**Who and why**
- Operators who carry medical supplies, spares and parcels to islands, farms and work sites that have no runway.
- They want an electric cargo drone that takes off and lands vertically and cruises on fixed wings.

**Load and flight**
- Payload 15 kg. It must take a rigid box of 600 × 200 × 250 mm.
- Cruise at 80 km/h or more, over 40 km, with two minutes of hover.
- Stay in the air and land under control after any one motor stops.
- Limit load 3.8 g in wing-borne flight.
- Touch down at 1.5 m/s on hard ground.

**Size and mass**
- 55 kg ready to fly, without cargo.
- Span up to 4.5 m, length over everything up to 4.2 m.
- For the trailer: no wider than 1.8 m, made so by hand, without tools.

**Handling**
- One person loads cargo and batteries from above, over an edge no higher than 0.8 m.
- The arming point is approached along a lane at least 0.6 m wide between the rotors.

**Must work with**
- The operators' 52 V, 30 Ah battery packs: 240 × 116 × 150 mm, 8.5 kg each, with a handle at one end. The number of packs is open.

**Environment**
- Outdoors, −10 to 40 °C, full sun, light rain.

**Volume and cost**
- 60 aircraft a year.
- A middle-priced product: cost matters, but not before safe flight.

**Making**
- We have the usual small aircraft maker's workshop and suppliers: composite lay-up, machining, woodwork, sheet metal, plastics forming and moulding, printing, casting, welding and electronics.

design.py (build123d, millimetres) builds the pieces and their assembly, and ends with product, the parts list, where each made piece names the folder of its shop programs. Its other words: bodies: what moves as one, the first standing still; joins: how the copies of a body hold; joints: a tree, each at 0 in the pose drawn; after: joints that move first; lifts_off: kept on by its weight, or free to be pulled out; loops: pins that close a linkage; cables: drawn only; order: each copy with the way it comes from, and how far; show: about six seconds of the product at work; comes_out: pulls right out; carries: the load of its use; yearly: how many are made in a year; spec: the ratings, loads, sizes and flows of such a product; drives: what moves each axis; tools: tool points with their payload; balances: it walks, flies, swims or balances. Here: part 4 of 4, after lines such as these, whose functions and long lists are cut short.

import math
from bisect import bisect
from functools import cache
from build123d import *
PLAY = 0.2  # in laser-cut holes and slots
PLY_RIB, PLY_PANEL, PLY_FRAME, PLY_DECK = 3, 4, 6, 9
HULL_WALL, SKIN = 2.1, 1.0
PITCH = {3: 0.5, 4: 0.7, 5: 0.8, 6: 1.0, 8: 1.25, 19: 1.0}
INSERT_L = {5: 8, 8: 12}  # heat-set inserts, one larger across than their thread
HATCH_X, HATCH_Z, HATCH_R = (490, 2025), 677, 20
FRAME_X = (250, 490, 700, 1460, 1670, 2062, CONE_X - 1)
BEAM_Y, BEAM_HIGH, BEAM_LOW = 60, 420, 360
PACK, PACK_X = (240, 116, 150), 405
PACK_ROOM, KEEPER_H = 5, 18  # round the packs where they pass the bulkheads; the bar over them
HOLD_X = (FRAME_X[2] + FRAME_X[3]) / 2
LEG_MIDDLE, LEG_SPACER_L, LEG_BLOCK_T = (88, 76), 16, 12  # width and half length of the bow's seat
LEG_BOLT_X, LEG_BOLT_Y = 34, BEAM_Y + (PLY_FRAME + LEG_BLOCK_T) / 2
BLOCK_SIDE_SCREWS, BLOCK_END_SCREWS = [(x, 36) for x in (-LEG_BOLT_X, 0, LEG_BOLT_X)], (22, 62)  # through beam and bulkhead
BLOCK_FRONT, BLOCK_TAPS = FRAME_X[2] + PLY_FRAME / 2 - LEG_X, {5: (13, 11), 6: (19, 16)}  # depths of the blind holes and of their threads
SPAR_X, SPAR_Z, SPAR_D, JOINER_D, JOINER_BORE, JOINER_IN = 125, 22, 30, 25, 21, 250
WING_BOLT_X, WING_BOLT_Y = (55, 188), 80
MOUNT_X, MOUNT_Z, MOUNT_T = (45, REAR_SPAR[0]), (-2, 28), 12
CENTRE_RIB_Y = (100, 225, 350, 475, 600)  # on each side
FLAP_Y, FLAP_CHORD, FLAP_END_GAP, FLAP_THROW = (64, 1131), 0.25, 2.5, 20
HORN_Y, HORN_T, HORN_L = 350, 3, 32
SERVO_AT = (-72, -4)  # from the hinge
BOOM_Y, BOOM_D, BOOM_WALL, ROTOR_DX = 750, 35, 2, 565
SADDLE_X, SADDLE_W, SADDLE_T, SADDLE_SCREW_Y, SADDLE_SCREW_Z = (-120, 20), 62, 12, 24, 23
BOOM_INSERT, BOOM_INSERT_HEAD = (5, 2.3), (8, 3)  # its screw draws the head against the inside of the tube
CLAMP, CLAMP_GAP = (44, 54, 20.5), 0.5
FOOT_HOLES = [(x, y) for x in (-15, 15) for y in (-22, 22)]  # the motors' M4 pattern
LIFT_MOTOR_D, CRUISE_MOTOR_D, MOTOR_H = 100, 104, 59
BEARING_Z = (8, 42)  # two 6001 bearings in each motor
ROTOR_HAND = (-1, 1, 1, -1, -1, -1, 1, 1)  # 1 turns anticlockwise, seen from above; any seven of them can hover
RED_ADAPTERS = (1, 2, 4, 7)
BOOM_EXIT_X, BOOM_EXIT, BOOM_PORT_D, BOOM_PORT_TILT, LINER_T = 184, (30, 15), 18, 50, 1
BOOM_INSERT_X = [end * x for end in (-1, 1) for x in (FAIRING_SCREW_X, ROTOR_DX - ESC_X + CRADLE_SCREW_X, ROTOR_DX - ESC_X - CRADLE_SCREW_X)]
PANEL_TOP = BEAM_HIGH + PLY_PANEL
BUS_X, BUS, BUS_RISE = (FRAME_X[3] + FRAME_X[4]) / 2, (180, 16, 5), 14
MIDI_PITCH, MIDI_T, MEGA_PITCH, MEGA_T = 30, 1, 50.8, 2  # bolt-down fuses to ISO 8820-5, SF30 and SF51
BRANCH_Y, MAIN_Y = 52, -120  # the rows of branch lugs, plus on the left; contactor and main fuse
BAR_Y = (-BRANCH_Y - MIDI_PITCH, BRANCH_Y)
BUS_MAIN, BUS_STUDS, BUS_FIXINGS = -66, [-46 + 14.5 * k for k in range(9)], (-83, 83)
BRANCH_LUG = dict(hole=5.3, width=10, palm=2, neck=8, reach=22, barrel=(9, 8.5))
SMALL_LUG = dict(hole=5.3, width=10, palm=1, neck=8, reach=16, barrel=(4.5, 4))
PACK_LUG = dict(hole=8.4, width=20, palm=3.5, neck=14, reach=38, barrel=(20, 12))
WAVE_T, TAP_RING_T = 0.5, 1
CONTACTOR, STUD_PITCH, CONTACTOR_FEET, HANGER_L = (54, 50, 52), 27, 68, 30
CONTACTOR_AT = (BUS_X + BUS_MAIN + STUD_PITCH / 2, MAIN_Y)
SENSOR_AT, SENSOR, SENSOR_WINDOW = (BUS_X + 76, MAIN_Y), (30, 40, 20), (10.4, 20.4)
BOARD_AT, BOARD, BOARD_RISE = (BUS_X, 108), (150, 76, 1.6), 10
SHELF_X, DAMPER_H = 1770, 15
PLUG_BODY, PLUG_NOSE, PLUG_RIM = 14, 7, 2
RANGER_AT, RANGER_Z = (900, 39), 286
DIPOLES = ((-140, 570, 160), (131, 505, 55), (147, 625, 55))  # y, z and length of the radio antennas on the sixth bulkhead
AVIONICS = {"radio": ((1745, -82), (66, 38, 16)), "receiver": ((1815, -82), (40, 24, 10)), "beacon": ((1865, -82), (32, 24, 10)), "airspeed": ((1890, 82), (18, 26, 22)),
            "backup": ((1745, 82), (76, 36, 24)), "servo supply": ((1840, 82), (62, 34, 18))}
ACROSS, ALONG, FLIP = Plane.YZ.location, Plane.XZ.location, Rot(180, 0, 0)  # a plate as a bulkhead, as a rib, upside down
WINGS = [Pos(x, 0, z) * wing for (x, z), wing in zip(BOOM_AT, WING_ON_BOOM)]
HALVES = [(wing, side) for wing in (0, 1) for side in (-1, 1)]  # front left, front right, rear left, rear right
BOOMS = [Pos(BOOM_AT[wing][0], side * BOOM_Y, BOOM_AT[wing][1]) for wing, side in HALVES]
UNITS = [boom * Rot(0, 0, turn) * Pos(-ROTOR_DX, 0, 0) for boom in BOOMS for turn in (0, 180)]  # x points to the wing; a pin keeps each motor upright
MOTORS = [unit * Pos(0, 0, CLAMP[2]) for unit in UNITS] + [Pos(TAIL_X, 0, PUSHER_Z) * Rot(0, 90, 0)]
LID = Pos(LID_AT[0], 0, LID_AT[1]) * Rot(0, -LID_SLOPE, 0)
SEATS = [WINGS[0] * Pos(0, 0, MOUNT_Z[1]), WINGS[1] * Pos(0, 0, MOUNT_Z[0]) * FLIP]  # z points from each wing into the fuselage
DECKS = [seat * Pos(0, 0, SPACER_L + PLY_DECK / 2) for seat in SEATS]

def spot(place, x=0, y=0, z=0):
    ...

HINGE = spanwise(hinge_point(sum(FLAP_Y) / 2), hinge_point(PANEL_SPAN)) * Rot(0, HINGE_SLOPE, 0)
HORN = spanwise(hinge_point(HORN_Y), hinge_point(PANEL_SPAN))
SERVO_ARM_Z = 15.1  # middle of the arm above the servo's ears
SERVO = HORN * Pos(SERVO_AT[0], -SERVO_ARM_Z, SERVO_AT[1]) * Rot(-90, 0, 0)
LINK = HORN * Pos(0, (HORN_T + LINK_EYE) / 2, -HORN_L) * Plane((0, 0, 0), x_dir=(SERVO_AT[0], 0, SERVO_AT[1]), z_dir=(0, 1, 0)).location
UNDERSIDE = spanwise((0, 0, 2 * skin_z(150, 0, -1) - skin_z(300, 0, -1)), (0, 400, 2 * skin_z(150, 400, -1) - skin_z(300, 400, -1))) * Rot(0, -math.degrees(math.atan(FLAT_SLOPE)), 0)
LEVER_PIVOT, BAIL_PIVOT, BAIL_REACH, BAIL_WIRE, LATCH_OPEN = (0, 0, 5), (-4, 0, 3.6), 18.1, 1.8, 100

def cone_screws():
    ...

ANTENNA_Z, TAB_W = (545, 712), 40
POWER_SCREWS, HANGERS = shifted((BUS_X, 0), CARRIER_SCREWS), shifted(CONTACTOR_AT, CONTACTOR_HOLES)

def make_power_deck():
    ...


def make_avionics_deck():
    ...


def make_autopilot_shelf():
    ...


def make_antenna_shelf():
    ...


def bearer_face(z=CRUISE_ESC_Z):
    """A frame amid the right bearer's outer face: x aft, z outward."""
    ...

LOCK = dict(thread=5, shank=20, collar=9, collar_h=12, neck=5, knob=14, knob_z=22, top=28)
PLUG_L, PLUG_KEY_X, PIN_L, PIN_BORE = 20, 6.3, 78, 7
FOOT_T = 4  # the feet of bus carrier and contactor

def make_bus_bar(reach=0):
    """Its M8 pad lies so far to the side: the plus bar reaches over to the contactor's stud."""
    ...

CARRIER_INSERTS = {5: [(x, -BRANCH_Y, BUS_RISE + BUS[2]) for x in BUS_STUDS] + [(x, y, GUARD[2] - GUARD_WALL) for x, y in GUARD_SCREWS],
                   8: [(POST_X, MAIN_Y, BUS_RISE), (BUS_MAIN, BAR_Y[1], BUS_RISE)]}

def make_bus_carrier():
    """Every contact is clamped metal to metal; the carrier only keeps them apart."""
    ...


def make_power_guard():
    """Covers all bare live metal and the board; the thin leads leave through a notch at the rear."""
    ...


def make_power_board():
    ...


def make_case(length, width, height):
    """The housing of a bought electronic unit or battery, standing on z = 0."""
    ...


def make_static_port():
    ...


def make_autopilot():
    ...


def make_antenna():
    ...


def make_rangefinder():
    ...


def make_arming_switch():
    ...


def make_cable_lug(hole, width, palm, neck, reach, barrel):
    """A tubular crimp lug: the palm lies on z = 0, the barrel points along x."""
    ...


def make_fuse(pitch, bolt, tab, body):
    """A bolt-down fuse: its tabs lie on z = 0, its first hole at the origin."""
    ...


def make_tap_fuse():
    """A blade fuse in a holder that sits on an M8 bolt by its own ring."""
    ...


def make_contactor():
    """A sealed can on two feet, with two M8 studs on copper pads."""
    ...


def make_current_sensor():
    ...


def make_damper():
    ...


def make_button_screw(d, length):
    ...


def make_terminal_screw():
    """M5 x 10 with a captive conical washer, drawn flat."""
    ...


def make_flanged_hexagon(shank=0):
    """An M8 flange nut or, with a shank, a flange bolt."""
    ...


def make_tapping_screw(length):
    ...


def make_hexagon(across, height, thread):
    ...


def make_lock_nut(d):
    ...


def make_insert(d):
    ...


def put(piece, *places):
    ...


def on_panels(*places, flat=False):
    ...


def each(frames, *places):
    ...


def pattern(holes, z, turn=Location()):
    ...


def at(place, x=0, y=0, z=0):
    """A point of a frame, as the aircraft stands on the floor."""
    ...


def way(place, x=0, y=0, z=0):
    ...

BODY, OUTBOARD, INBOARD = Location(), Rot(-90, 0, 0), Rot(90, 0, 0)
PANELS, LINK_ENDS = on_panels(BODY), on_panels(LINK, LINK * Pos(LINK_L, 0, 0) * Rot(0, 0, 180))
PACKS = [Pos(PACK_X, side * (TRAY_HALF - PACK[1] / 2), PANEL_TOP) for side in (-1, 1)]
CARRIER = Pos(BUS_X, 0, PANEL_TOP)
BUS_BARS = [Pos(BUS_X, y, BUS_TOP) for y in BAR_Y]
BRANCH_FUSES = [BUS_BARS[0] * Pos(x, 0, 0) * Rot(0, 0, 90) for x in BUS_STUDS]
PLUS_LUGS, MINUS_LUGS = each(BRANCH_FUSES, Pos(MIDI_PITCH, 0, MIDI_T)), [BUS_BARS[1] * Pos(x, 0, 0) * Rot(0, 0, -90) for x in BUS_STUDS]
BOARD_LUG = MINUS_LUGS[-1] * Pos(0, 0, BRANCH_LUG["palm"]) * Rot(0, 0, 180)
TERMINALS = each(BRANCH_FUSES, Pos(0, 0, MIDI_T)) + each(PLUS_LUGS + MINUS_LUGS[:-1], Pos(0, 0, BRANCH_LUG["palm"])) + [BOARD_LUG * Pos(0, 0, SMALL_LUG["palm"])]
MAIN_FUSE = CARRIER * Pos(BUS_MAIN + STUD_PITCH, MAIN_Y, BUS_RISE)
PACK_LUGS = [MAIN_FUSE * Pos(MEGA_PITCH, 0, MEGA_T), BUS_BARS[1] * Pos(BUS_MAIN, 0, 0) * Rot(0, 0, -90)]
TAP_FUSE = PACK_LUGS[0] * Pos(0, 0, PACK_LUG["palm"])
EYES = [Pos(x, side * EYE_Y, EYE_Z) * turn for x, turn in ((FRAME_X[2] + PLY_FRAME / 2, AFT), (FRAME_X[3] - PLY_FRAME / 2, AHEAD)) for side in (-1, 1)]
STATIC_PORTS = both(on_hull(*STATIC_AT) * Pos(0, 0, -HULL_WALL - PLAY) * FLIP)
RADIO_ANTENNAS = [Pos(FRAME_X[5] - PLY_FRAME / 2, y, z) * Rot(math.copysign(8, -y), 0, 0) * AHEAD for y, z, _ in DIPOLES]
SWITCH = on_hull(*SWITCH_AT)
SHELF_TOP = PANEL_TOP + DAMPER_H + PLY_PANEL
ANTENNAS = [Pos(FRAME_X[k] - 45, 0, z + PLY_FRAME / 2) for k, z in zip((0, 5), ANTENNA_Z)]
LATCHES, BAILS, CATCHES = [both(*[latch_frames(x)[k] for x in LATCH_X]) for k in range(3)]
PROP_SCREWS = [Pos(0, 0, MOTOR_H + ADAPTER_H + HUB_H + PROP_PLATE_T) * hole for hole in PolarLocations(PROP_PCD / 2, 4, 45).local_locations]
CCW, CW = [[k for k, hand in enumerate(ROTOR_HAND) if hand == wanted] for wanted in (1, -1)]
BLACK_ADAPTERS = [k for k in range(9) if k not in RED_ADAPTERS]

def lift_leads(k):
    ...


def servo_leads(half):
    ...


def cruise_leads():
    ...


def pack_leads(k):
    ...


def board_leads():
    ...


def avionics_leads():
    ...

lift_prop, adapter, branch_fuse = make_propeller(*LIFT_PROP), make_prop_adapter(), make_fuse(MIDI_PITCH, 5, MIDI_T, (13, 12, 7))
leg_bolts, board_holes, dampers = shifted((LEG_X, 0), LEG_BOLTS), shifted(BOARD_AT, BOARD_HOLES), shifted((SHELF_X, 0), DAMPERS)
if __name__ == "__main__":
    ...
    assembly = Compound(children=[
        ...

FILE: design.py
        *put(make_power_deck(), Pos(0, 0, PANEL_TOP - PLY_PANEL / 2)),  # Power deck
        *put(make_bus_carrier(), CARRIER),  # Bus carrier
        *put(make_insert(5), *[CARRIER * Pos(place) for place in CARRIER_INSERTS[5]]),  # Branch insert
        *put(make_insert(8), *[CARRIER * Pos(place) for place in CARRIER_INSERTS[8]]),  # Main insert
        *put(make_bus_bar(BAR_Y[0] - MAIN_Y), BUS_BARS[0] * Pos(0, 0, -BUS[2] / 2)),  # Fuse bar
        *put(make_bus_bar(), BUS_BARS[1] * Pos(0, 0, -BUS[2] / 2)),  # Bus bar
        *put(branch_fuse, *BRANCH_FUSES[:8]),  # Lift fuse
        *put(branch_fuse, BRANCH_FUSES[8]),  # Cruise fuse
        *put(make_cable_lug(**BRANCH_LUG), *PLUS_LUGS, *MINUS_LUGS),  # Cable lug
        *put(make_cable_lug(**SMALL_LUG), BOARD_LUG),  # Board lug
        *put(make_terminal_screw(), *TERMINALS),  # Terminal screw
        *put(make_contactor(), Pos(*CONTACTOR_AT, BEAM_HIGH - HANGER_L - FOOT_T)),  # Contactor
        *put(make_hexagon(8, HANGER_L, 5), *pattern(HANGERS, BEAM_HIGH, FLIP)),  # Contactor standoff
        *put(make_button_screw(5, 12), *pattern(HANGERS, BEAM_HIGH - HANGER_L - FOOT_T, FLIP), *pattern(HANGERS, PANEL_TOP)),  # Contactor screw
        *put(make_fuse(MEGA_PITCH, 8, MEGA_T, (29, 19, 10)), MAIN_FUSE),  # Main fuse
        *put(make_flanged_hexagon(), MAIN_FUSE * Pos(-STUD_PITCH, 0, BUS[2]), MAIN_FUSE * Pos(0, 0, MEGA_T)),  # Stud nut
        *put(make_cable_lug(**PACK_LUG), *PACK_LUGS),  # Pack lug
        *put(make_tap_fuse(), TAP_FUSE),  # Tap fuse
        *put(make_flanged_hexagon(16), TAP_FUSE * Pos(0, 0, TAP_RING_T), PACK_LUGS[1] * Pos(0, 0, PACK_LUG["palm"])),  # Main bolt
        *put(make_current_sensor(), Pos(*SENSOR_AT, BEAM_HIGH) * FLIP),  # Current sensor
        *put(make_power_guard(), CARRIER),  # Power guard
        *put(make_button_screw(3, 14), *pattern(POWER_SCREWS, PANEL_TOP + FOOT_T)),  # Deck screw
        *put(make_lock_nut(3), *pattern(POWER_SCREWS, BEAM_HIGH, FLIP)),  # Deck nut
        *put(make_tapping_screw(13), *each(BUS_BARS, *[Pos(x, 0, 0) for x in BUS_FIXINGS])),  # Bus screw
        *put(make_power_board(), Pos(*BOARD_AT, PANEL_TOP + BOARD_RISE)),  # Power board
        *put(make_hexagon(5.5, BOARD_RISE, 3), *pattern(board_holes, PANEL_TOP)),  # Board standoff
        *put(make_button_screw(3, 8), *pattern(board_holes, BEAM_HIGH, FLIP)),  # Standoff screw
        *put(make_button_screw(3, 6), *pattern(board_holes, PANEL_TOP + BOARD_RISE + BOARD[2])),  # Board screw
        *put(make_avionics_deck(), Pos(0, 0, PANEL_TOP - PLY_PANEL / 2)),  # Avionics deck
        *put(make_damper(), *pattern(dampers, PANEL_TOP)),  # Shelf damper
        *put(make_button_screw(4, 8), *pattern(dampers, BEAM_HIGH, FLIP), *pattern(dampers, SHELF_TOP)),  # Damper screw
        *put(make_autopilot_shelf(), Pos(SHELF_X, 0, SHELF_TOP - PLY_PANEL / 2)),  # Autopilot shelf
        *put(make_autopilot(), Pos(SHELF_X, 0, SHELF_TOP)),  # Autopilot
        *put(make_case(*AVIONICS["radio"][1]), Pos(*AVIONICS["radio"][0], PANEL_TOP)),  # Telemetry radio
        *put(make_case(*AVIONICS["receiver"][1]), Pos(*AVIONICS["receiver"][0], PANEL_TOP)),  # Control receiver
        *put(make_case(*AVIONICS["beacon"][1]), Pos(*AVIONICS["beacon"][0], PANEL_TOP)),  # Remote ID module
        *put(make_case(*AVIONICS["airspeed"][1]), Pos(*AVIONICS["airspeed"][0], PANEL_TOP)),  # Airspeed sensor
        *put(make_case(*AVIONICS["backup"][1]), Pos(*AVIONICS["backup"][0], PANEL_TOP)),  # Backup battery
        *put(make_case(*AVIONICS["servo supply"][1]), Pos(*AVIONICS["servo supply"][0], PANEL_TOP)),  # Servo regulator
        *put(make_antenna_shelf(), *[Pos(FRAME_X[k], 0, z) for k, z in zip((0, 5), ANTENNA_Z)]),  # Antenna shelf
        *put(make_antenna(), *ANTENNAS),  # Satellite receiver
        *put(make_case(DIPOLES[0][2], 12, 2), RADIO_ANTENNAS[0]),  # Telemetry antenna
        *put(make_case(DIPOLES[1][2], 12, 2), *RADIO_ANTENNAS[1:]),  # Control antenna
        *put(make_static_port(), *STATIC_PORTS),  # Static port
        *put(make_rangefinder(), Pos(*RANGER_AT, RANGER_Z)),  # Rangefinder
        *put(make_arming_switch(), SWITCH * Pos(0, 0, 0.1)),  # Arming switch
        *put(make_hexagon(22, 3, 19), SWITCH * Pos(0, 0, -HULL_WALL - 0.3) * FLIP),  # Switch nut
    ])


# ================================================================ Product

def some(name, group=0, count=1):
    """The copies of a piece that belong to one of several like groups."""
    return [f"{name}-{group * count + k + 1}" for k in range(count)]


def one(name, group=0):
    return f"{name}-{group + 1}"


def made(material, finish, *names, **more):
    return {name: {"folder": name.lower().replace(" ", "_"), "material": material, "finish": finish, **more} for name in names}


def unit(sold_as, material, finish, grams, **more):
    return {"bought": sold_as, "material": material, "finish": finish, "grams": grams, **more}


def thread(d, start, end, male=False):
    return {"male": male, "d": d, "pitch": PITCH[d], "from": list(start), "to": list(end)}


def motor(name, sold_as, grams):
    foot = [thread(4, (x, y, 0), (x, y, 11)) for x, y in FOOT_HOLES]
    hub = [thread(4, (p.position.X, p.position.Y, MOTOR_H), (p.position.X, p.position.Y, 51)) for p in PROP_SCREWS]
    return {f"{name} base": unit(sold_as, "aluminium", BLACK, grams[0], threads=foot), f"{name} stator": unit(sold_as, "copper", "copper", grams[1]),
            f"{name} bearing": unit(sold_as, "steel", "steel", 22), f"{name} bell": unit(sold_as, "steel", "#17181a paint", grams[2], threads=hub)}


def step(copies, place=BODY, x=0, y=0, z=0):
    """Copies come from so far along the axes of a frame."""
    copies, travel = [copies] if isinstance(copies, str) else list(copies), math.hypot(x, y, z)
    return {"put": copies, "from": way(place, x / travel, y / travel, z / travel), "travel": travel} if travel else {"put": copies}


def bonded(first, *others, how="glue"):
    return [[first, other, how] for other in others]


WHITE, BLACK, CARBON, ALUMINIUM = "#eef0f2 paint", "#17181a anodised", "#1d1e21 plastic", "aluminium 6061-T6"
SHEET_ALLOY, SPRING_ALLOY = "aluminium 5052-H32", "aluminium 7075-T6"
WING_NAME, SIDE_NAME = ("Front", "Rear"), {-1: "Left", 1: "Right"}
SURFACES = [f"{SIDE_NAME[side].lower()} {('elevator', 'aileron')[wing]}" for wing, side in HALVES]
ROTOR_NAMES = [f"lift rotor {k + 1}" for k in range(8)] + ["pusher"]
BULKHEADS, PANEL_RIBS, FLAP_RIBS = [[f"{name} {letter}" for letter in letters] for name, letters in (("Bulkhead", "ABCDEFG"), ("Panel rib", "ABCDEFGHI"), ("Flap rib", "ABC"))]
SHELLS, COWLS, CONES, FINS, FILLETS = [[f"Left {name}-1", f"Right {name}-1"] for name in ("shell", "nose cowl", "tail cone", "fin skin", "tail fillet")]
BEAMS = some("Keel beam", 0, 2)
BOWS = [f"{where} hatch bow-1" for where in ("Front", "Middle", "Rear")]
BOXES = [one(name) for name in ("Telemetry radio", "Control receiver", "Remote ID module", "Backup battery", "Servo regulator", "Airspeed sensor")]
CONE_CLEATS = [f"{where} cone cleat-1" for where in ("Upper", "Lower", "Rear")]
BEARERS, END_SEALS, AERIALS = ["Left motor bearer-1", "Right motor bearer-1"], ["Front end seal-1", "Rear end seal-1"], ["Telemetry antenna-1", *some("Control antenna", 0, 2)]
INSERTS = some("Branch insert", 0, len(CARRIER_INSERTS[5])) + some("Main insert", 0, 2)
SERVO_SOLD, HINGE_SOLD = "hobby servo standard 65 g, digital, steel gears, 7.4 V, 3.2 N m, with 32 mm arm", "aluminium piano hinge 24 x 0.8 x 1050"
LATCH_SOLD, LINK_SOLD = "toggle latch 40 x 15, wire bail, stainless, 200 N", "ball link M3, 20 long, brass ball"


def handed(name, half):
    return one(f"{SIDE_NAME[HALVES[half][1]]} {name}", HALVES[half][0])


def winged(name, half):
    return one(f"{WING_NAME[HALVES[half][0]]} {name}", half % 2)


def motor_parts(k):
    name, k = ("Lift motor", k) if k < 8 else ("Cruise motor", 0)
    return [one(f"{name} base", k), one(f"{name} stator", k), *some(f"{name} bearing", k, 2), one(f"{name} bell", k)]


def rotor_parts(k):
    adapter = one("Red propeller adapter", RED_ADAPTERS.index(k)) if k in RED_ADAPTERS else one("Black propeller adapter", BLACK_ADAPTERS.index(k))
    propeller = one("Lift propeller CCW", CCW.index(k)) if k in CCW else one("Lift propeller CW", CW.index(k)) if k in CW else "Pusher propeller-1"
    return [adapter, propeller, one("Propeller plate", k)]


def joiner_beds(half):
    return [one("Inner joiner bed", half), one("Outer joiner bed", half)]


def flap_frame(half):
    return [one(name, half) for name in (*FLAP_RIBS, "Flap horn", "Flap web")]


def fuselage_joins():
    frames = [one(name) for name in BULKHEADS]
    joins = []
    for k in (0, 1):
        joins += bonded(BEAMS[k], *frames[:6], "Front wing deck-1", one("Leg block", k), "Cargo floor-1", "Battery tray-1", "Power deck-1", "Avionics deck-1")
        joins += bonded(SHELLS[k], *frames[:6], FILLETS[k], one("Sill", k), "Keel strip-1", "Chin strip-1", one("Cowl ledge", k), "Hatch lip-1", "Rear wing deck-1", "Cargo floor-1", one("Static port", k))
        joins += bonded(COWLS[k], *frames[:2], "Nose strip-1", one("Cowl ledge", k), "Nose cap-1", "Antenna window-1") + bonded(FINS[k], "Fin rib-1", "Fin shoe-1", SHELLS[k])
        joins += bonded(one("Sill", k), *frames[2:5], one("Hatch seal", k), "Hatch lip-1") + bonded(one("Hatch rail", k), "Hatch-1", *BOWS) + bonded(one("Antenna shelf", k), frames[5 * k])
        joins += bonded(one("Pack socket", k), one("Pack plug", k), how="press")  # sprung contacts that a hand pulls apart
        joins += bonded(BEARERS[k], *some("Bearer nut", k, 3), how="press")
    joins += bonded("Pack strap-1", *some("Battery pack", 0, 2), how="tie")  # cinched and closed by hook and loop
    joins += bonded("Hatch-1", *BOWS) + bonded("Nose strip-1", *frames[:2], "Antenna window-1") + bonded("Rear wing deck-1", *frames[5:]) + bonded(SHELLS[0], SHELLS[1], CONES[0])
    joins += bonded(frames[0], "Chin strip-1", *some("Cowl ledge", 0, 2)) + bonded(frames[1], END_SEALS[0]) + bonded("Hatch lip-1", END_SEALS[1])
    joins += bonded("Tail shelf-1", frames[6], "Firewall-1", CONE_CLEATS[2]) + bonded(frames[6], *CONE_CLEATS[:2], *FILLETS, CONES[0]) + bonded("Firewall-1", "Firewall grommet-1", CONES[0])
    joins += bonded("Fin post-1", "Fin rib-1", "Fin shoe-1") + bonded("Battery tray-1", *some("Pack stop", 0, 2), *some("Pack socket", 0, 2))
    joins += bonded("Fin web-1", "Fin post-1", "Rear wing deck-1", frames[6], *SHELLS)
    joins += bonded("Battery tray-1", *some("Tee nut", 0, 2), how="press") + bonded("Bus carrier-1", *INSERTS, how="press") + bonded("Cargo floor-1", "Floor plug-1", how="press")
    # The small electronic units stick on mounting tape and peel off; the switch is bedded in sealant under its nut
    joins += bonded("Avionics deck-1", *BOXES) + bonded("Autopilot-1", "Autopilot shelf-1") + bonded("Rangefinder-1", BEAMS[1]) + bonded("Power deck-1", "Current sensor-1") + bonded(frames[5], *AERIALS)
    return joins + [[one("Antenna shelf", k), one("Satellite receiver", k), "glue"] for k in (0, 1)] + bonded("Arming switch-1", SHELLS[1])


def locked_threads():
    joins = bonded("Cruise motor base-1", *some("Firewall screw", 0, 4))
    for k in (0, 1):
        joins += bonded(one("Leg block", k), *some("Leg bolt", k, 2), *some("Block screw", k, 5))
    for k in range(6):
        joins += bonded(one("Bearer nut", k), one("Bearer screw", k))
    for k in range(9):
        joins += bonded(motor_parts(k)[-1], *some("Propeller screw", k, 4))
    for k in range(8):
        joins += bonded(motor_parts(k)[0], *some("Clamp screw", k, 4)) + bonded(one("Boom saddle", k), *some("Cap screw", k, 2), *some("Saddle screw", k // 2, 4)[k % 2::2])
    for k, mount in enumerate((0, 1, 3, 2)):
        joins += bonded(one("Wing mount", mount), *some("Bolt", k, 2)) + bonded(one("Flap horn", k), one("Link screw", 2 * k)) + bonded(one("Servo arm", k), one("Link screw", 2 * k + 1))
    return joins


def centre_joins(wing):
    ribs = some("Centre rib", wing, 2 * len(CENTRE_RIB_Y)) + some(f"{WING_NAME[wing]} boom rib", 0, 2)
    upper, lower = [f"{WING_NAME[wing]} {where} centre skin-1" for where in ("upper", "lower")]
    return (bonded(one("Centre spar", wing), *["Spar core-1"][wing:], *ribs, *some("Wing mount", wing, 2), *some(f"{WING_NAME[wing]} end rib", 0, 2)) + bonded(one("Rear spar", wing), *ribs, *some("Wing mount", wing, 2))
            + bonded(upper, *ribs, lower) + bonded(lower, *ribs))


def half_wing_joins(half):
    ribs, boom = [one(name, half) for name in PANEL_RIBS], handed("boom", half)
    upper, lower, (lower_cap, upper_cap) = handed("upper panel skin", half), handed("lower panel skin", half), some("Spar cap", half, 2)
    joins = bonded(upper, *ribs, upper_cap, one("Hinge wing leaf", half), lower) + bonded(lower, *ribs, lower_cap, one("Rear web", half), *some("Servo cleat", half, 2))
    joins += bonded(one("Main web", half), *ribs, lower_cap, upper_cap, *joiner_beds(half)) + bonded(one("Joiner", half), *ribs[:3], one("Joiner plug", half), *joiner_beds(half))
    joins += bonded(one("Web doubler", half), one("Main web", half), *ribs[:3], lower_cap, upper_cap)
    joins += bonded(one("Hinge wing leaf", half), one("Rear web", half)) + bonded(one("Hinge flap leaf", half), one("Flap web", half))
    joins += bonded(one("Incidence pin", half), *ribs[:2]) + bonded(ribs[0], one("Wing plug", half))
    joins += bonded(handed("upper flap skin", half), *flap_frame(half)[:-1], one("Hinge flap leaf", half)) + bonded(handed("lower flap skin", half), *flap_frame(half))
    joins += bonded(winged("end rib", half), one("Wing socket", half)) + bonded(winged("boom rib", half), one("Rib grommet", half), *some("Boom socket", half, 2))
    joins += bonded(boom, *some("Boom insert", half, len(BOOM_INSERT_X)), *some("Port grommet", half, 2), *some("Exit grommet", half, 2))
    for k in (2 * half, 2 * half + 1):
        joins += bonded(one("Boom socket", k), one("Boom plug", k), how="press") + bonded(one("Motor clamp", 2 * k), one("Boom pin", 8 + k))
    joins += bonded(boom, *some("Boom end plug", half, 2), how="press")
    return joins + [[pin, cap, "glue"] for pin, cap in zip(some("Boom pin", half, 2), some("Saddle cap", half, 2))]


def centre_wing_steps(wing):
    """The mounts cure on the spars while they are bolted to their deck, which places them."""
    frame, name = WINGS[wing], WING_NAME[wing]
    slid = [step([one("Wing mount", 2 * wing + k), *some("Centre rib", 2 * wing + k, len(CENTRE_RIB_Y))], frame, y=side * 800) for k, side in enumerate((-1, 1))]
    group = [step(one("Centre spar", wing)), *[step("Spar core-1", frame, y=1500)][wing:], *slid, step(one("Rear spar", wing), frame, y=1500), step(f"{name} lower centre skin-1", frame, z=-60), step(f"{name} upper centre skin-1", frame, z=60),
             step(some("Wing spacer", wing, 4), SEATS[wing], z=40)]
    return [{"group": f"{name.lower()} centre wing", "steps": group}, step(f"@{name.lower()} centre wing", SEATS[wing], z=-150),
            *[{"put": some(piece, 2 * wing + k, 2), "path": [way(SEATS[wing], z=60), way(SEATS[wing], y=side * 300)]} for piece in ("Washer", "Bolt") for k, side in enumerate((-1, 1))]]


def boom_steps(half):
    """The boom is wired on the bench, lifted into its open saddles and plugged in; the fairings then slide home along it."""
    (wing, side), boom, screws = HALVES[half], BOOMS[half], some("Saddle screw", half, 4)
    inner, outer = (screws[:2], screws[2:])[::side]
    inserts = [{"put": [insert], "path": [way(boom, z=BOOM_D / 3), way(boom, x=math.copysign(ROTOR_DX, x))]}  # drawn in from the tube's ends on a wire
               for insert, x in zip(some("Boom insert", half, len(BOOM_INSERT_X)), BOOM_INSERT_X)]
    tube = [step(handed("boom", half)), *inserts, step(some("Port grommet", half, 2), boom * Rot(side * BOOM_PORT_TILT, 0, 0), z=20),
            step(some("Exit grommet", half, 2), boom, z=-20)]
    group = [step(winged("boom rib", half)), step([one("Rib grommet", half), *some("Boom socket", half, 2)], boom, y=side * 30),
             step(some("Boom saddle", half, 2), boom, y=side * 30), step(inner, boom, y=-side * 30), step(winged("end rib", half), boom, y=side * 30),
             step(outer, boom, y=side * 30), step(one("Wing socket", half), boom, y=side * 30)]
    return [{"group": f"boom seat {half + 1}", "steps": group}, step(f"@boom seat {half + 1}", boom, y=side * 100),
            {"group": f"boom {half + 1}", "steps": tube}, step(f"@boom {half + 1}", boom, z=-60),
            step(some("Saddle cap", half, 2), boom, z=-30), step(some("Boom pin", half, 2), boom, z=-30), step(some("Cap screw", half, 4), boom, z=-40),
            {"put": some("Boom plug", half, 2), "path": [way(boom, y=side * (PLUG_NOSE + 3)), way(WINGS[wing], z=60)]},
            step(winged("fairing nose", half), boom, x=-600), step(winged("fairing tail", half), boom, x=700), step(some("Fairing screw", half, 2), boom, z=-30)]


def panel_steps(half):
    """The joiner cures in its panel while it is locked in the centre spar, which places and clocks it."""
    wing, side = HALVES[half]
    panel, name = PANELS[half], SURFACES[half]
    servo, link, under = [on_panels(frame)[half] for frame in (SERVO, LINK, UNDERSIDE)]
    screws, caps = some("Servo screw", half, 8), some("Spar cap", half, 2)
    drive = [step(handed("servo cover", half)), step([one("Servo case", half), one("Servo arm", half)], on_panels(HORN)[half], z=60), step(screws[:4], servo, z=40)]
    joiner = [step(one("Joiner", half)), step(one("Joiner plug", half), WINGS[wing], y=-side * 300)]
    rod = [step(one("Pushrod", half))]
    for end, travel in ((2 * half, -20), (2 * half + 1, 20)):
        rod += [step(one("Jam nut", end), link, x=travel), step([one("Ball link", end), one("Link ball", end)], link, x=travel)]
    flap = [step(handed("lower flap skin", half)), step(one("Flap horn", half), under, x=-120), step(flap_frame(half)[:3], panel, z=40), step(one("Flap web", half), panel, z=40),
            step(handed("upper flap skin", half), panel, z=40)]
    group = [step(handed("lower panel skin", half)), step([caps[0], *some("Servo cleat", half, 2)], panel, z=60), step(one("Main web", half), panel, z=60), step(one("Web doubler", half), panel, z=60),
             step([one(rib, half) for rib in PANEL_RIBS], panel, z=60), step(joiner_beds(half), panel, z=60), step([caps[1], one("Rear web", half)], panel, z=60),
             step(f"@{name} joiner", WINGS[wing], y=-side * 300), step(one("Incidence pin", half), WINGS[wing], y=-side * 300), step(one("Wing plug", half), panel, y=-side * 40),
             step([one("Hinge wing leaf", half), one("Hinge flap leaf", half)], panel, z=60), step(handed("upper panel skin", half), panel, z=60),
             step(f"@{name}", on_panels(HINGE)[half], x=120), step(one("Tip plate", half), panel, y=side * 20), step(some("Tip screw", half, 3), panel, y=side * 20),
             step(f"@{name} servo", under, z=-60), step(screws[4:], under, z=-30), step(f"@{name} link", panel, z=-30), step(some("Link screw", half, 2), link, z=30)]
    return [{"group": f"{name} servo", "steps": drive}, {"group": f"{name} link", "steps": rod}, {"group": name, "steps": flap}, {"group": f"{name} joiner", "steps": joiner},
            {"group": f"{name} panel", "steps": group}, step(f"@{name} panel", WINGS[wing], y=side * 300), step(one("Wave washer", half), WINGS[wing], z=50), step(one("Wing lock screw", half), WINGS[wing], z=50)]


def lift_unit_steps(k):
    frame, (upper, lower) = UNITS[k], some("Motor clamp", k, 2)
    return [step(one("Controller cradle", k), frame, z=-40), step(some("Cradle screw", k, 2), frame, z=-40), step(one("Speed controller", k), frame, z=-40),
            step(some("Controller screw", k, 4), frame, z=-40), step(one("Boom end plug", k), frame, x=-30), step(upper, frame, z=40), step(one("Boom pin", 8 + k), frame, z=40),
            step(motor_parts(k), frame, z=40), step(lower, frame, z=-70), step(some("Clamp screw", k, 4), frame, z=-100)]


def power_steps():
    carrier = [step("Bus carrier-1"), step(INSERTS, z=80)]
    lugs = some("Cable lug", 0, 2 * len(BUS_STUDS)) + some("Pack lug", 0, 2)
    stacked = [some("Deck screw", 0, 4), ["Fuse bar-1", "Bus bar-1", "Main fuse-1"], some("Bus screw", 0, 4), some("Stud nut", 0, 2), [*some("Lift fuse", 0, 8), "Cruise fuse-1"],
               lugs, ["Board lug-1", "Tap fuse-1"], some("Terminal screw", 0, len(TERMINALS)), some("Main bolt", 0, 2), some("Board standoff", 0, 6)]
    return [{"group": "bus carrier", "steps": carrier}, {"group": "power", "steps": [
        step("Power deck-1"), step([*some("Contactor standoff", 0, 2), "Current sensor-1"], z=-40), step(some("Contactor screw", 1, 2), z=40), step("Contactor-1", z=-80),
        step(some("Contactor screw", 0, 2), z=-40), step("@bus carrier", z=80), *[step(copies, z=80) for copies in stacked],
        step(some("Deck nut", 0, 4), z=-60), step(some("Standoff screw", 0, 6), z=-60), step("Power board-1", z=80), step(some("Board screw", 0, 6), z=80)]}, step("@power", z=400)]


def cruise_steps():
    bearers = [{"group": f"bearer {k + 1}", "steps": [step(BEARERS[k]), {"put": some("Bearer nut", k, 3), "path": [way(BODY, x=5), way(BODY, y=-side * 80)]}]} for k, side in enumerate((-1, 1))]
    drive = [step("Firewall-1"), step("Firewall grommet-1", x=-20), step(motor_parts(8), x=30), step("@bearer 1", x=-30), step("@bearer 2", x=-30), step(some("Firewall screw", 0, 4), x=-200),
             step("Cruise controller-1", bearer_face(), z=40), step(some("Controller screw", 8, 4), bearer_face(), z=40)]
    return [*bearers, {"group": "cruise drive", "steps": drive}, step("@cruise drive", x=200), step(some("Bearer washer", 0, 6), x=-30), step(some("Bearer screw", 0, 6), x=-30), step(CONE_CLEATS, y=60)]


def keel_steps():
    order = []
    for k, side in enumerate((-1, 1)):
        fixings = [step(some(name, k, 5)[:3], y=-side * 30) for name in ("Block washer", "Block screw")]
        order.append({"group": f"beam {k + 1}", "steps": [step(BEAMS[k]), step(one("Leg block", k), y=side * 30), *fixings]})
    order += [step(["@beam 1", "@beam 2"]), step([one(name) for name in BULKHEADS[:6]], z=200)]
    return order + [step(some(name, k, 5)[3:], x=-30) for name in ("Block washer", "Block screw") for k in (0, 1)]

def fuselage_steps():
    avionics = [step("Avionics deck-1"), step(some("Shelf damper", 0, 4), z=30), step(some("Damper screw", 0, 4), z=-20), step("Autopilot shelf-1", z=30), step(some("Damper screw", 1, 4), z=30),
                step(["Autopilot-1", *BOXES], z=60)]
    tray = [step("Battery tray-1"), step([*some("Pack stop", 0, 2), *some("Pack socket", 0, 2)], z=30), step(some("Tee nut", 0, 2), z=-20)]
    eyes = [step(copies, EYES[2 * k], z=travel) for k in (0, 1) for copies, travel in ((some("Lashing eye", k, 2), 30), (some("Washer", 4 + k, 2), -30), (some("Lock nut", k, 2), -30))]
    order = [*keel_steps(), step("Front wing deck-1", DECKS[0], z=-120), step("Keel strip-1", z=-60), step([*some("Antenna shelf", 0, 2), *AERIALS], x=-30),
             step(some("Satellite receiver", 0, 2), z=250), step("Nose strip-1", z=350), step("Antenna window-1", LID, z=60), step("Rear wing deck-1", WINGS[1], x=30),
             step("Fin web-1", DECKS[1], z=30), step("Bulkhead G-1", x=30), step("Tail shelf-1", x=30), *cruise_steps(),
             *centre_wing_steps(0), *centre_wing_steps(1), step("Chin strip-1", z=-150), step("Fin post-1", z=-700),
             step("Cargo floor-1", z=500), *eyes, *power_steps(), {"group": "avionics", "steps": avionics}, step("@avionics", z=400),
             {"group": "tray", "steps": tray}, {"put": ["@tray"], "path": [way(BODY, z=12), way(BODY, x=470), way(BODY, z=400)]},
             step(some("Sill", 0, 2), z=150), step("Hatch lip-1", z=150), step(["Cowl ledge-1", FILLETS[0]], y=-60), step(["Cowl ledge-2", FILLETS[1]], y=60)]
    for k, side in enumerate((-1, 1)):
        latches = [move for n in range(3 * k, 3 * k + 3) for move in (step([one(f"Latch {part}", n) for part in ("base", "lever", "bail")], LATCHES[n], z=30), step(some("Latch rivet", n, 2), LATCHES[n], z=-20))]
        switch = [step("Arming switch-1", SWITCH, z=50), step("Switch nut-1", SWITCH, z=-150)] if side > 0 else []
        order += [{"group": f"{SIDE_NAME[side].lower()} side", "steps": [step(SHELLS[k]), *latches, step(one("Static port", k), STATIC_PORTS[k], z=200), *switch]},
                  step(f"@{SIDE_NAME[side].lower()} side", y=side * 850), step([COWLS[k], CONES[k]], y=side * 200)]
    order += [step(one("Cone screw", k), place, z=30) for k, place in enumerate(cone_screws())]
    return order + [step("Nose cap-1", x=-30), step("Rangefinder-1", z=550), step("Floor plug-1", z=450),
                    step("Fin rib-1", z=-260), step("Fin shoe-1", z=-40), step(FINS[0], y=-60), step(FINS[1], y=60),
                    step(some("Spacer", 0, 4), z=-40), step("Leg bow-1", z=-40), step(some("Leg bolt", 0, 4), z=-70),
                    step("Power guard-1", z=400), step(some("Thumb screw", 1, 2), z=400), step([*some("Hatch seal", 0, 2), *END_SEALS], z=150)]


def loading_steps():
    catches = [move for n in range(6) for move in (step(one("Latch catch", n), CATCHES[n], z=20), step(some("Latch rivet", 6 + n, 2), CATCHES[n], z=20))]
    hatch = [step("Hatch-1"), *catches, step(BOWS, z=-160), step(some("Hatch rail", 0, 2), z=-40)]
    return [*[{"put": [one("Battery pack", k)], "path": [way(BODY, z=PACK_ROOM - 1), way(BODY, x=PACK[0] + 40), way(BODY, y=-spot(pack).Y), way(BODY, z=400)]} for k, pack in enumerate(PACKS)],
            {"put": ["Pack gate-1"], "path": [way(BODY, z=10), way(BODY, x=100), way(BODY, z=400)]},
            {"put": some("Thumb screw", 0, 2), "path": [way(BODY, z=20), way(BODY, x=100), way(BODY, z=400)]}, {"put": ["Pack strap-1"], "in_place": "tied"}, step(some("Pack plug", 0, 2), z=400),
            {"group": "hatch", "steps": hatch}, step("@hatch", z=200) | {"aside": {one("Latch bail", n): way(LATCHES[n], z=20) for n in range(6)}}]


def hinge(name, on, moves, place, axis, **more):
    return {"name": name, "type": "hinge", "on": on, "moves": moves, "at": at(place), "axis": way(place, *axis), **more}


def surface_joints(half):
    name, throw = SURFACES[half], [-FLAP_THROW, FLAP_THROW]
    horn, servo, pin = [on_panels(HORN * Pos(x, 0, z))[half] for x, z in ((0, 0), SERVO_AT, (SERVO_AT[0], SERVO_AT[1] - HORN_L))]
    return [hinge(f"{name} servo", "airframe", f"{name} arm", servo, (0, 1, 0), range=throw), hinge(f"{name} link", f"{name} arm", f"{name} link", pin, (0, 1, 0)),
            hinge(name, "airframe", name, horn, (0, 1, 0), range=throw)]


def spin(lift, cruise):
    return {name: hand * lift for name, hand in zip(ROTOR_NAMES, ROTOR_HAND)} | {"pusher": cruise}


def steer(pitch, roll):
    return {f"{name} servo": angle for name, angle in zip(SURFACES, (pitch, pitch, roll, -roll))}


product = {
    "name": "Tandem-wing VTOL cargo drone",
    "yearly": 60,
    "pieces": {
        **made("ABS", WHITE, "Hatch", *[f"{side} {part}" for side in SIDE_NAME.values() for part in (
            "shell", "nose cowl", "tail cone", "fin skin", "upper panel skin", "lower panel skin", "upper flap skin", "lower flap skin")],
            *[f"{wing} {where} centre skin" for wing in WING_NAME for where in ("upper", "lower")]),
        **made("plywood", "plywood", *BULKHEADS, *PANEL_RIBS, *FLAP_RIBS, "Fin rib", "Fin web", "Hatch rail", "Front hatch bow", "Middle hatch bow", "Rear hatch bow", "Keel beam", "Keel strip", "Nose strip",
               "Sill", "Front wing deck", "Rear wing deck", "Cargo floor", "Tail shelf", "Centre rib", "Main web", "Rear web", "Flap web", "Servo cleat", "Battery tray",
               "Pack stop", "Power deck", "Avionics deck", "Autopilot shelf", "Antenna shelf", "Chin strip", "Cowl ledge", "Hatch lip", "Pack gate", "Web doubler"),
        **made("PA12", WHITE, "Antenna window", "Fin shoe", "Left servo cover", "Right servo cover", *[f"{wing} fairing {end}" for wing in WING_NAME for end in ("nose", "tail")]),
        **made("PA12", "#26282b plastic", "Bus carrier", "Upper cone cleat", "Lower cone cleat", "Rear cone cleat", "Left tail fillet", "Right tail fillet",
               "Power guard", "Inner joiner bed", "Outer joiner bed"),
        **made("PA6-GF30", "#1a1b1d plastic", "Controller cradle"),
        **made(ALUMINIUM, "aluminium", "Spacer", "Wing spacer", "Saddle cap", *[f"{wing} {where} rib" for wing in WING_NAME for where in ("boom", "end")]),
        **made(ALUMINIUM, "aluminium", "Wing mount", threads=[thread(6, (x, MOUNT_Z[0], 0), (x, MOUNT_Z[1], 0)) for x in WING_BOLT_X]),
        **made(ALUMINIUM, "aluminium", "Boom saddle", threads=[t for s in (-1, 1) for t in (
            thread(4, (s * SADDLE_SCREW_Y, CLAMP_GAP, 0), (s * SADDLE_SCREW_Y, 12, 0)), thread(5, (s * SADDLE_W / 2, SADDLE_SCREW_Z, 0), (s * (SADDLE_W / 2 - 10), SADDLE_SCREW_Z, 0)))]),
        **made(ALUMINIUM, "aluminium", "Joiner plug", threads=[
            thread(5, (0, -JOINER_BORE / 2, 0), (0, JOINER_BORE / 2, 0)), *[thread(3, (x, 0, -PLUG_L / 2), (x, 0, PLUG_L / 2)) for x in (-PLUG_KEY_X, PLUG_KEY_X)]]),
        **made(ALUMINIUM, "aluminium", "Flap horn", threads=[thread(3, (0, -HORN_L, -HORN_T / 2), (0, -HORN_L, HORN_T / 2))]),
        **made(ALUMINIUM, WHITE, "Firewall", "Nose cap"),
        **made(ALUMINIUM, "aluminium", "Leg block", threads=[
            *[thread(6, (x, 0, 0), (x, BLOCK_TAPS[6][1], 0)) for x in (-LEG_BOLT_X, LEG_BOLT_X)], *[thread(5, (BLOCK_FRONT, z, 0), (BLOCK_FRONT + BLOCK_TAPS[5][1], z, 0)) for z in BLOCK_END_SCREWS],
            *[thread(5, (x, z, -LEG_BLOCK_T / 2), (x, z, LEG_BLOCK_T / 2)) for x, z in BLOCK_SIDE_SCREWS]]),
        **made(SHEET_ALLOY, "aluminium", "Left motor bearer", "Right motor bearer"),
        **made(SPRING_ALLOY, BLACK, "Leg bow"),
        **made(ALUMINIUM, BLACK, "Motor clamp", "Propeller plate"),
        **made(ALUMINIUM, BLACK, "Black propeller adapter", folder="propeller_adapter"),
        **made(ALUMINIUM, "#a3161e anodised", "Red propeller adapter", folder="propeller_adapter"),
        **made("stainless steel 303", "stainless steel", "Incidence pin"),
        **made("stainless steel 303", "stainless steel", "Wing lock screw", threads=[thread(5, (0, 0, -LOCK["shank"]), (0, 0, -3), male=True)]),
        **made("copper", "copper", "Bus bar", "Fuse bar", threads=[thread(5, (x, 0, -BUS[2] / 2), (x, 0, BUS[2] / 2)) for x in BUS_STUDS]),
        **made("phenolic laminate", CARBON, "Tip plate"),
        **made("foam", "black foam", "Hatch seal", "Front end seal", "Rear end seal"),
        **made("FR4", "green plastic", "Power board"),
        **motor("Lift motor", "brushless outrunner motor 100 x 59, stator 88 x 28, 120 KV, 52 V, 4800 W peak", (170, 500, 300)),
        **motor("Cruise motor", "brushless outrunner motor 104 x 59, stator 92 x 28, 180 KV, 52 V, 6400 W, 7800 W peak", (175, 545, 315)),
        "Speed controller": unit("brushless speed controller 14S 120 A, field-oriented, IPX6", "aluminium", BLACK, 240),
        "Cruise controller": unit("brushless speed controller 14S 160 A, field-oriented, IPX6", "aluminium", BLACK, 270),
        "Lift propeller CW": unit("carbon propeller 30 x 10 in, CW", "carbon fibre", CARBON, 130),
        "Lift propeller CCW": unit("carbon propeller 30 x 10 in, CCW", "carbon fibre", CARBON, 130),
        "Pusher propeller": unit("carbon pusher propeller 22 x 14 in", "carbon fibre", CARBON, 85),
        # The carbon tubes come cut, ported and drilled from their maker
        "Left boom": unit("carbon fibre tube 35 x 31 x 1174, ported left", "carbon fibre", CARBON, 375),
        "Right boom": unit("carbon fibre tube 35 x 31 x 1174, ported right", "carbon fibre", CARBON, 375),
        "Centre spar": unit("carbon fibre tube 30 x 25 x 1572, a quarter of its plies at 45 degrees", "carbon fibre", CARBON, 525),
        "Rear spar": unit("carbon fibre tube 28 x 25 x 1438, wound at 45 degrees", "carbon fibre", CARBON, 278),
        "Joiner": unit("carbon fibre tube 25 x 21 x 500, ground", "carbon fibre", CARBON, 110),
        "Spar core": unit("carbon fibre tube 25 x 21 x 1070, ground", "carbon fibre", CARBON, 233),
        "Fin post": unit("carbon fibre tube 20 x 16 x 665", "carbon fibre", CARBON, 116),
        "Spar cap": unit("pultruded carbon fibre strip 10 x 2 x 1196", "carbon fibre", CARBON, 37),
        "Boom end plug": unit("ribbed end plug for tube 35 x 2", "LDPE", "black plastic", 4),
        "Hinge wing leaf": unit(HINGE_SOLD, "aluminium", "aluminium", 62),
        "Hinge flap leaf": unit(HINGE_SOLD, "aluminium", "aluminium", 35),
        "Servo case": unit(SERVO_SOLD, "PA6-GF30", "black plastic", 64),
        "Servo arm": unit(SERVO_SOLD, "aluminium", "aluminium", 5, threads=[thread(3, (HORN_L, 0, SERVO_ARM_Z - HORN_T / 2), (HORN_L, 0, SERVO_ARM_Z + HORN_T / 2))]),
        "Ball link": unit(LINK_SOLD, "PA6-GF30", "black plastic", 0.6, threads=[thread(3, (10, 0, 0), (20, 0, 0))]),
        "Link ball": unit(LINK_SOLD, "brass", "brass", 0.9),
        "Latch base": unit(LATCH_SOLD, "stainless steel", "stainless steel", 1.8),
        "Latch lever": unit(LATCH_SOLD, "stainless steel", "stainless steel", 2.5),
        "Latch bail": unit(LATCH_SOLD, "stainless steel", "stainless steel", 1.1),
        "Latch catch": unit("catch plate for toggle latch 40, stainless", "stainless steel", "stainless steel", 1.1),
        "Battery pack": unit("lithium battery pack 14S 52 V 30 Ah with BMS, thermistor, 200 A fuse and handle", "plastic", "#2a4d8f plastic", 8500),
        "Backup battery": unit("lithium iron phosphate battery 4S 12.8 V 1.1 Ah with protection, balancer and thermistor", "plastic", "#2a4d8f plastic", 135),
        "Pack strap": unit("hook-and-loop battery strap 25 x 950", "fabric", "black fabric", 20),
        "Pack socket": unit("anti-spark panel socket, 2 poles, 150 A, 400 A for 5 s", "PA6", "yellow plastic", 25),
        "Pack plug": unit("anti-spark plug, 2 poles, 150 A, 400 A for 5 s", "PA6", "yellow plastic", 30),
        "Wing socket": unit("blind-mate socket, 3 poles, 10 A, contacts float 0.5 each way", "PA6", "green plastic", 3),
        "Wing plug": unit("blind-mate plug, 3 poles, 10 A", "PA6", "green plastic", 3),
        "Boom socket": unit("keyed panel socket, 2 poles of 60 A, 100 A for a minute, and 2 signal pins", "PA6", "yellow plastic", 8),
        "Boom plug": unit("keyed plug, 2 poles of 60 A, 100 A for a minute, and 2 signal pins, contacts removable", "PA6", "yellow plastic", 8),
        "Contactor": unit("sealed DC contactor 500 A, M8 studs, coil 9 to 36 V with economiser and pre-charge", "PA6-GF30", "black plastic", 400,
                          threads=[thread(8, (x, 0, CONTACTOR[2]), (x, 0, CONTACTOR[2] + 16), male=True) for x in (-STUD_PITCH / 2, STUD_PITCH / 2)]),
        "Contactor standoff": unit("hexagon standoff M5 x 30, female both ends", "aluminium", "aluminium", 3.3, threads=[thread(5, (0, 0, 0), (0, 0, HANGER_L))]),
        "Main fuse": unit("bolt-down fuse MEGA 400 A 70 V", "copper", "black plastic", 14),
        "Lift fuse": unit("bolt-down fuse MIDI 80 A 70 V", "copper", "white plastic", 4),
        "Cruise fuse": unit("bolt-down fuse MIDI 150 A 70 V", "copper", "grey plastic", 4),
        "Tap fuse": unit("blade fuse 15 A 80 V in a holder with M8 ring", "copper", "black plastic", 16),
        "Current sensor": unit("Hall current sensor 900 A, 5 V, window 20.4 x 10.4", "PBT", "blue plastic", 55),
        "Stud nut": unit("serrated flange nut M8, class 8, zinc plated, DIN 6923", "steel", "zinc steel", 7.9, threads=[thread(8, (0, 0, 0), (0, 0, 8))]),
        "Main bolt": unit("serrated flange bolt M8 x 16, class 8.8, zinc plated, DIN 6921", "steel", "zinc steel", 16, threads=[thread(8, (0, 0, 0), (0, 0, -16), male=True)]),
        "Terminal screw": unit("terminal screw M5 x 10 with captive conical washer, zinc plated", "steel", "zinc steel", 2.8, threads=[thread(5, (0, 0, 0), (0, 0, -9), male=True)]),
        "Thumb screw": unit("thumb screw M5 x 12 with plastic head and locking patch", "steel", "black plastic", 4, threads=[thread(5, (0, 0, 0), (0, 0, -12), male=True)]),
        "Tee nut": unit("tee nut M5, short barrel, stainless", "stainless steel", "stainless steel", 2, threads=[thread(5, (0, 0, 1.2), (0, 0, PLAY - PLY_PANEL))]),
        "Boom insert": unit("bond-in threaded bush M3, head 8 x 3, knurled shank 5 x 2.3, stainless", "stainless steel", "stainless steel", 1.25,
                            threads=[thread(3, (0, 0, -BOOM_INSERT[1]), (0, 0, BOOM_INSERT_HEAD[1]))]),
        "Floor plug": unit("rubber blanking plug for a 60 hole", "rubber", "black rubber", 14),
        "Arming switch": unit("latching push switch 19 mm, 2 poles, IP67, 24 V 3 A", "stainless steel", "stainless steel", 19, threads=[thread(19, (0, 0, 0), (0, 0, -32), male=True)]),
        "Switch nut": unit("panel nut M19 x 1", "brass", "brass", 3, threads=[thread(19, (0, 0, 0), (0, 0, 3))]),
        "Cable lug": unit("tubular crimp lug M5, tinned copper", "copper", "zinc steel", 4),
        "Board lug": unit("crimp ring terminal M5 for 1.5 mm2, tinned copper", "copper", "zinc steel", 1),
        "Pack lug": unit("twin tubular crimp lug M8 for 2 x 25 mm2, tinned copper", "copper", "zinc steel", 32),
        **{f"{where} grommet": unit(f"rubber grommet strip, cut {length} long", "rubber", "black rubber", 0.5) for where, length in (("Port", 56), ("Exit", 77), ("Rib", 23), ("Firewall", 66))},
        "Autopilot": unit("autopilot 5 V 3 W, triple IMU, two barometers, two supply inputs, 14 outputs", "aluminium", "orange plastic", 75),
        "Telemetry radio": unit("telemetry radio 900 MHz, 9 to 28 V, 5 W", "aluminium", "aluminium", 55),
        "Control receiver": unit("control receiver 2.4 GHz, 5 V 0.5 W", "ABS", "black plastic", 14),
        "Telemetry antenna": unit("self-adhesive dipole antenna 900 MHz with coaxial lead", "FR4", "black plastic", 9),
        "Control antenna": unit("self-adhesive dipole antenna 2.4 GHz with coaxial lead", "FR4", "black plastic", 3),
        "Remote ID module": unit("remote identification module 5 V 0.5 W with its own antennas", "ABS", "black plastic", 12),
        "Airspeed sensor": unit("differential pressure airspeed sensor 5 V, with a tee on its static side", "ABS", "black plastic", 12),
        "Static port": unit("bond-on static port for 4 mm hose", "aluminium", "aluminium", 1.4),
        "Servo regulator": unit("servo power unit 14S to 7.4 V 20 A, four fused 5 A outputs with signal inputs", "aluminium", "aluminium", 75),
        "Satellite receiver": unit("GNSS receiver with compass, 5 V 1 W", "ABS", "black plastic", 50),
        "Rangefinder": unit("laser rangefinder 5 V 0.7 W, 40 m", "ABS", "black plastic", 50),
        "Shelf damper": unit("rubber buffer mount 15 x 15 M4, two tapped holes", "rubber", "black rubber", 6, threads=[thread(4, (0, 0, 0), (0, 0, 5)), thread(4, (0, 0, DAMPER_H), (0, 0, DAMPER_H - 5))]),
        "Board standoff": unit("hexagon standoff M3 x 10, female both ends", "brass", "brass", 1.6, threads=[thread(3, (0, 0, 0), (0, 0, BOARD_RISE))]),
        "Lashing eye": unit("aluminium eye bolt M6 x 16", "aluminium", "aluminium", 9, threads=[thread(6, (0, 0, 0), (0, 0, -16), male=True)]),
        "Washer": unit("large washer ISO7093 M6, 18 x 1.6, stainless", "stainless steel", "stainless steel", 2.8),
        **{f"{name} insert": {"bought": f"INSERT M{d}x{INSERT_L[d]}"} for name, d in (("Branch", 5), ("Main", 8))},
        **{name: {"bought": standard, "finish": "stainless steel"} for name, standard in (
            ("Bolt", "ISO4762 M6x50"), ("Lock nut", "ISO7040 M6"), ("Saddle screw", "ISO7380 M5x12"), ("Cap screw", "ISO4762 M4x16"), ("Boom pin", "ISO2338 3x6"),
            ("Tip screw", "TAPPING 2.9x9.5"), ("Servo screw", "TAPPING 2.9x9.5"), ("Bus screw", "TAPPING 2.9x13"), ("Controller screw", "TAPPING 2.9x13"), ("Pushrod", "ROD M3x50"),
            ("Link screw", "ISO4762 M3x10"), ("Clamp screw", "ISO4762 M4x50"), ("Firewall screw", "ISO4762 M4x14"), ("Propeller screw", "ISO4762 M4x40"), ("Latch rivet", "RIVET 2.5x3"),
            ("Leg bolt", "ISO4762 M6x40"), ("Block screw", "ISO4762 M5x16"), ("Block washer", "ISO7089 M5"), ("Bearer screw", "ISO4762 M4x12"), ("Bearer washer", "ISO7089 M4"),
            ("Bearer nut", "CLINCH M4"), ("Fairing screw", "ISO7380 M3x8"), ("Cradle screw", "ISO7380 M3x8"),
            ("Contactor screw", "ISO7380 M5x12"), ("Standoff screw", "ISO7380 M3x8"), ("Board screw", "ISO7380 M3x6"), ("Damper screw", "ISO7380 M4x8"),
            ("Deck screw", "ISO7380 M3x14"), ("Deck nut", "ISO10511 M3"), ("Jam nut", "ISO4032 M3"), ("Cone screw", "TAPPING 2.9x9.5"), ("Wave washer", "DIN137 M5"))},
    },
    "bodies": {
        "airframe": [],
        **{name: [motor_parts(k)[-1], *rotor_parts(k), *some("Propeller screw", k, 4)] for k, name in enumerate(ROTOR_NAMES)},
        **{name: [handed("upper flap skin", h), handed("lower flap skin", h), *flap_frame(h), one("Hinge flap leaf", h), one("Link screw", 2 * h), one("Link ball", 2 * h)] for h, name in enumerate(SURFACES)},
        **{f"{name} arm": [one("Servo arm", h), one("Link screw", 2 * h + 1), one("Link ball", 2 * h + 1)] for h, name in enumerate(SURFACES)},
        **{f"{name} link": [one("Pushrod", h), *some("Ball link", h, 2), *some("Jam nut", h, 2)] for h, name in enumerate(SURFACES)},
        "hatch": ["Hatch-1", *some("Hatch rail", 0, 2), *BOWS, *some("Latch catch", 0, 6), *some("Latch rivet", 1, 12)],
        **{f"latch {n + 1}": [one("Latch lever", n)] for n in range(6)},
        **{f"bail {n + 1}": [one("Latch bail", n)] for n in range(6)},
    },
    "joins": fuselage_joins() + centre_joins(0) + centre_joins(1) + locked_threads() + [join for half in range(4) for join in half_wing_joins(half)],
    "joints": [
        *[hinge(name, "airframe", name, frame * Pos(0, 0, sum(BEARING_Z) / 2), (0, 0, 1)) for name, frame in zip(ROTOR_NAMES, MOTORS)],
        *[joint for half in range(4) for joint in surface_joints(half)],
        *[hinge(f"latch {n + 1}", "airframe", f"latch {n + 1}", LATCHES[n] * Pos(LEVER_PIVOT), (0, 1, 0), range=[0, LATCH_OPEN], after={f"bail {n + 1}": LATCH_OPEN},
                holds_by=[one("Latch lever", n), one("Latch base", n)]) for n in range(6)],
        *[hinge(f"bail {n + 1}", f"latch {n + 1}", f"bail {n + 1}", BAILS[n], (0, -1, 0), slack=True, range=[0, LATCH_OPEN + 40], after={"hatch": 300}) for n in range(6)],
        # The hatch has no track: unlatched, it is lifted off by hand, and only its bows' ears guide it
        {"name": "hatch", "type": "slide", "on": "airframe", "moves": "hatch", "at": at(BODY, HOLD_X, 0, HATCH_Z), "axis": way(BODY, z=1), "range": [0, 300], "comes_out": True, "lifts_off": True,
         "after": {f"{part} {n + 1}": angle for n in range(6) for part, angle in (("latch", LATCH_OPEN), ("bail", LATCH_OPEN + 40))}},
    ],
    "loops": [{"between": [f"{name} link", name], "at": at(frame), "axis": way(frame, z=1)} for name, frame in zip(SURFACES, on_panels(LINK))],
    # With 15 kg aboard, 83 kg with the harness, the six foremost rotors hover at 118 N and 4.4 N m each and can give 210 N; with any one stopped none needs over 175 N.
    # Cruise at 27 m/s takes about 77 N and 4.4 N m of the pusher, which climbs 1.6 m/s at its rating and 2.5 m/s at its peak.
    # The ratings load the air gaps with 13 kPa (lift) and 19 kPa (pusher, in the airstream). A flap at full throw takes 1 N m of its servo.
    "drives": [
        *[{"joint": name, "by": motor_parts(k)[1::3], "rated": 4.5, "peak": 7.8, "speed": 30000} for k, name in enumerate(ROTOR_NAMES[:8])],
        {"joint": "pusher", "by": motor_parts(8)[1::3], "rated": 7, "peak": 8.4, "speed": 48000},
        *[{"joint": f"{name} servo", "by": [one("Servo case", h), one("Servo arm", h)], "rated": 1.1, "peak": 3.2, "speed": 460} for h, name in enumerate(SURFACES)],
    ],
    "tools": [{"on": "Cargo floor-1", "at": at(BODY, HOLD_X, 0, BEAM_LOW + PLY_RIB), "payload_kg": 15}],
    "carries": [{"on": ["Cargo floor-1"], "newtons": 150}],
    "balances": True,
    # Rails
    #   52 V drives: two 14S 30 Ah packs, each with its own 200 A fuse, 25 mm2 leads and anti-spark plug; current sensor, M8 twin lugs, 400 A fuse,
    #     500 A contactor and 80 mm2 bars, bolted straight to each other; 230 A in hover, held to 400 A by the autopilot, 75 A in cruise.
    #   52 V avionics: a 15 A fuse on the packs' plus bolt, ahead of the main fuse, and 1.5 mm2 to the power board, where each converter has its own fuse.
    #   14 V 1 A, twice, from 100 V converters. The first is backed by the 12.8 V battery, which it keeps charged, and holds the contactor's coil; the second feeds the telemetry radio.
    #   5 V 2 A, twice, one from each 14 V rail: the autopilot's two inputs and, through it, receivers, remote ID, rangefinder, airspeed and current sensors.
    #   7.4 V 20 A, servo regulator, behind 6.3 A: a fused output for each servo.
    # Loads
    #   Lift motors 1 to 8: three phase leads from a 120 A controller each (92 A peak). An 80 A fuse, a red and a black 6 mm2 lead and a signal lead
    #     from autopilot outputs 1 to 8 reach each controller through a plug at the boom. No brakes or encoders.
    #   Cruise motor: three phase leads from a 160 A controller (150 A peak); 150 A fuse, 16 mm2 leads, output 9.
    #   Four servos (4 A stall): 3 x 0.75 mm2 from the servo regulator, through the blind-mate plug at each wing joint; outputs 10 to 13 give it the signals only.
    #   Stop: one pole of the arming switch lies in series with the contactor's coil, and the autopilot's kill line opens the coil's transistor.
    #     The other pole connects the backup battery: disarmed and unplugged, everything is off.
    "cables": [cable for k in range(8) for cable in lift_leads(k)] + [cable for half in range(4) for cable in servo_leads(half)]
              + cruise_leads() + pack_leads(0) + pack_leads(1) + board_leads() + avionics_leads(),
    # The leads are laid in each wing and in the frame before the skins close; at the boom ribs they end in sockets
    "order": [
        *fuselage_steps(),
        *[move for half in range(4) for move in boom_steps(half)],
        *[move for k in range(8) for move in lift_unit_steps(k)],
        *[move for half in range(4) for move in panel_steps(half)],
        *[step(copies, MOTORS[k], z=60) for k in range(9) for copies in (*rotor_parts(k), some("Propeller screw", k, 4))],
        *loading_steps(),
    ],
    "show": [
        {"move": steer(20, 20), "seconds": 0.6},
        {"move": steer(-20, -20), "seconds": 0.8},
        {"move": steer(0, 0) | spin(1080, 0), "seconds": 1.5, "steady": True},
        {"move": steer(10, 0) | spin(2160, 1080), "seconds": 1.5, "steady": True},
        {"move": steer(0, 15) | spin(2160, 2520), "seconds": 1.5, "steady": True},
    ],
    "spec": {"grams": 55000, "size": [None, 4000, None], "volts": 52},
}
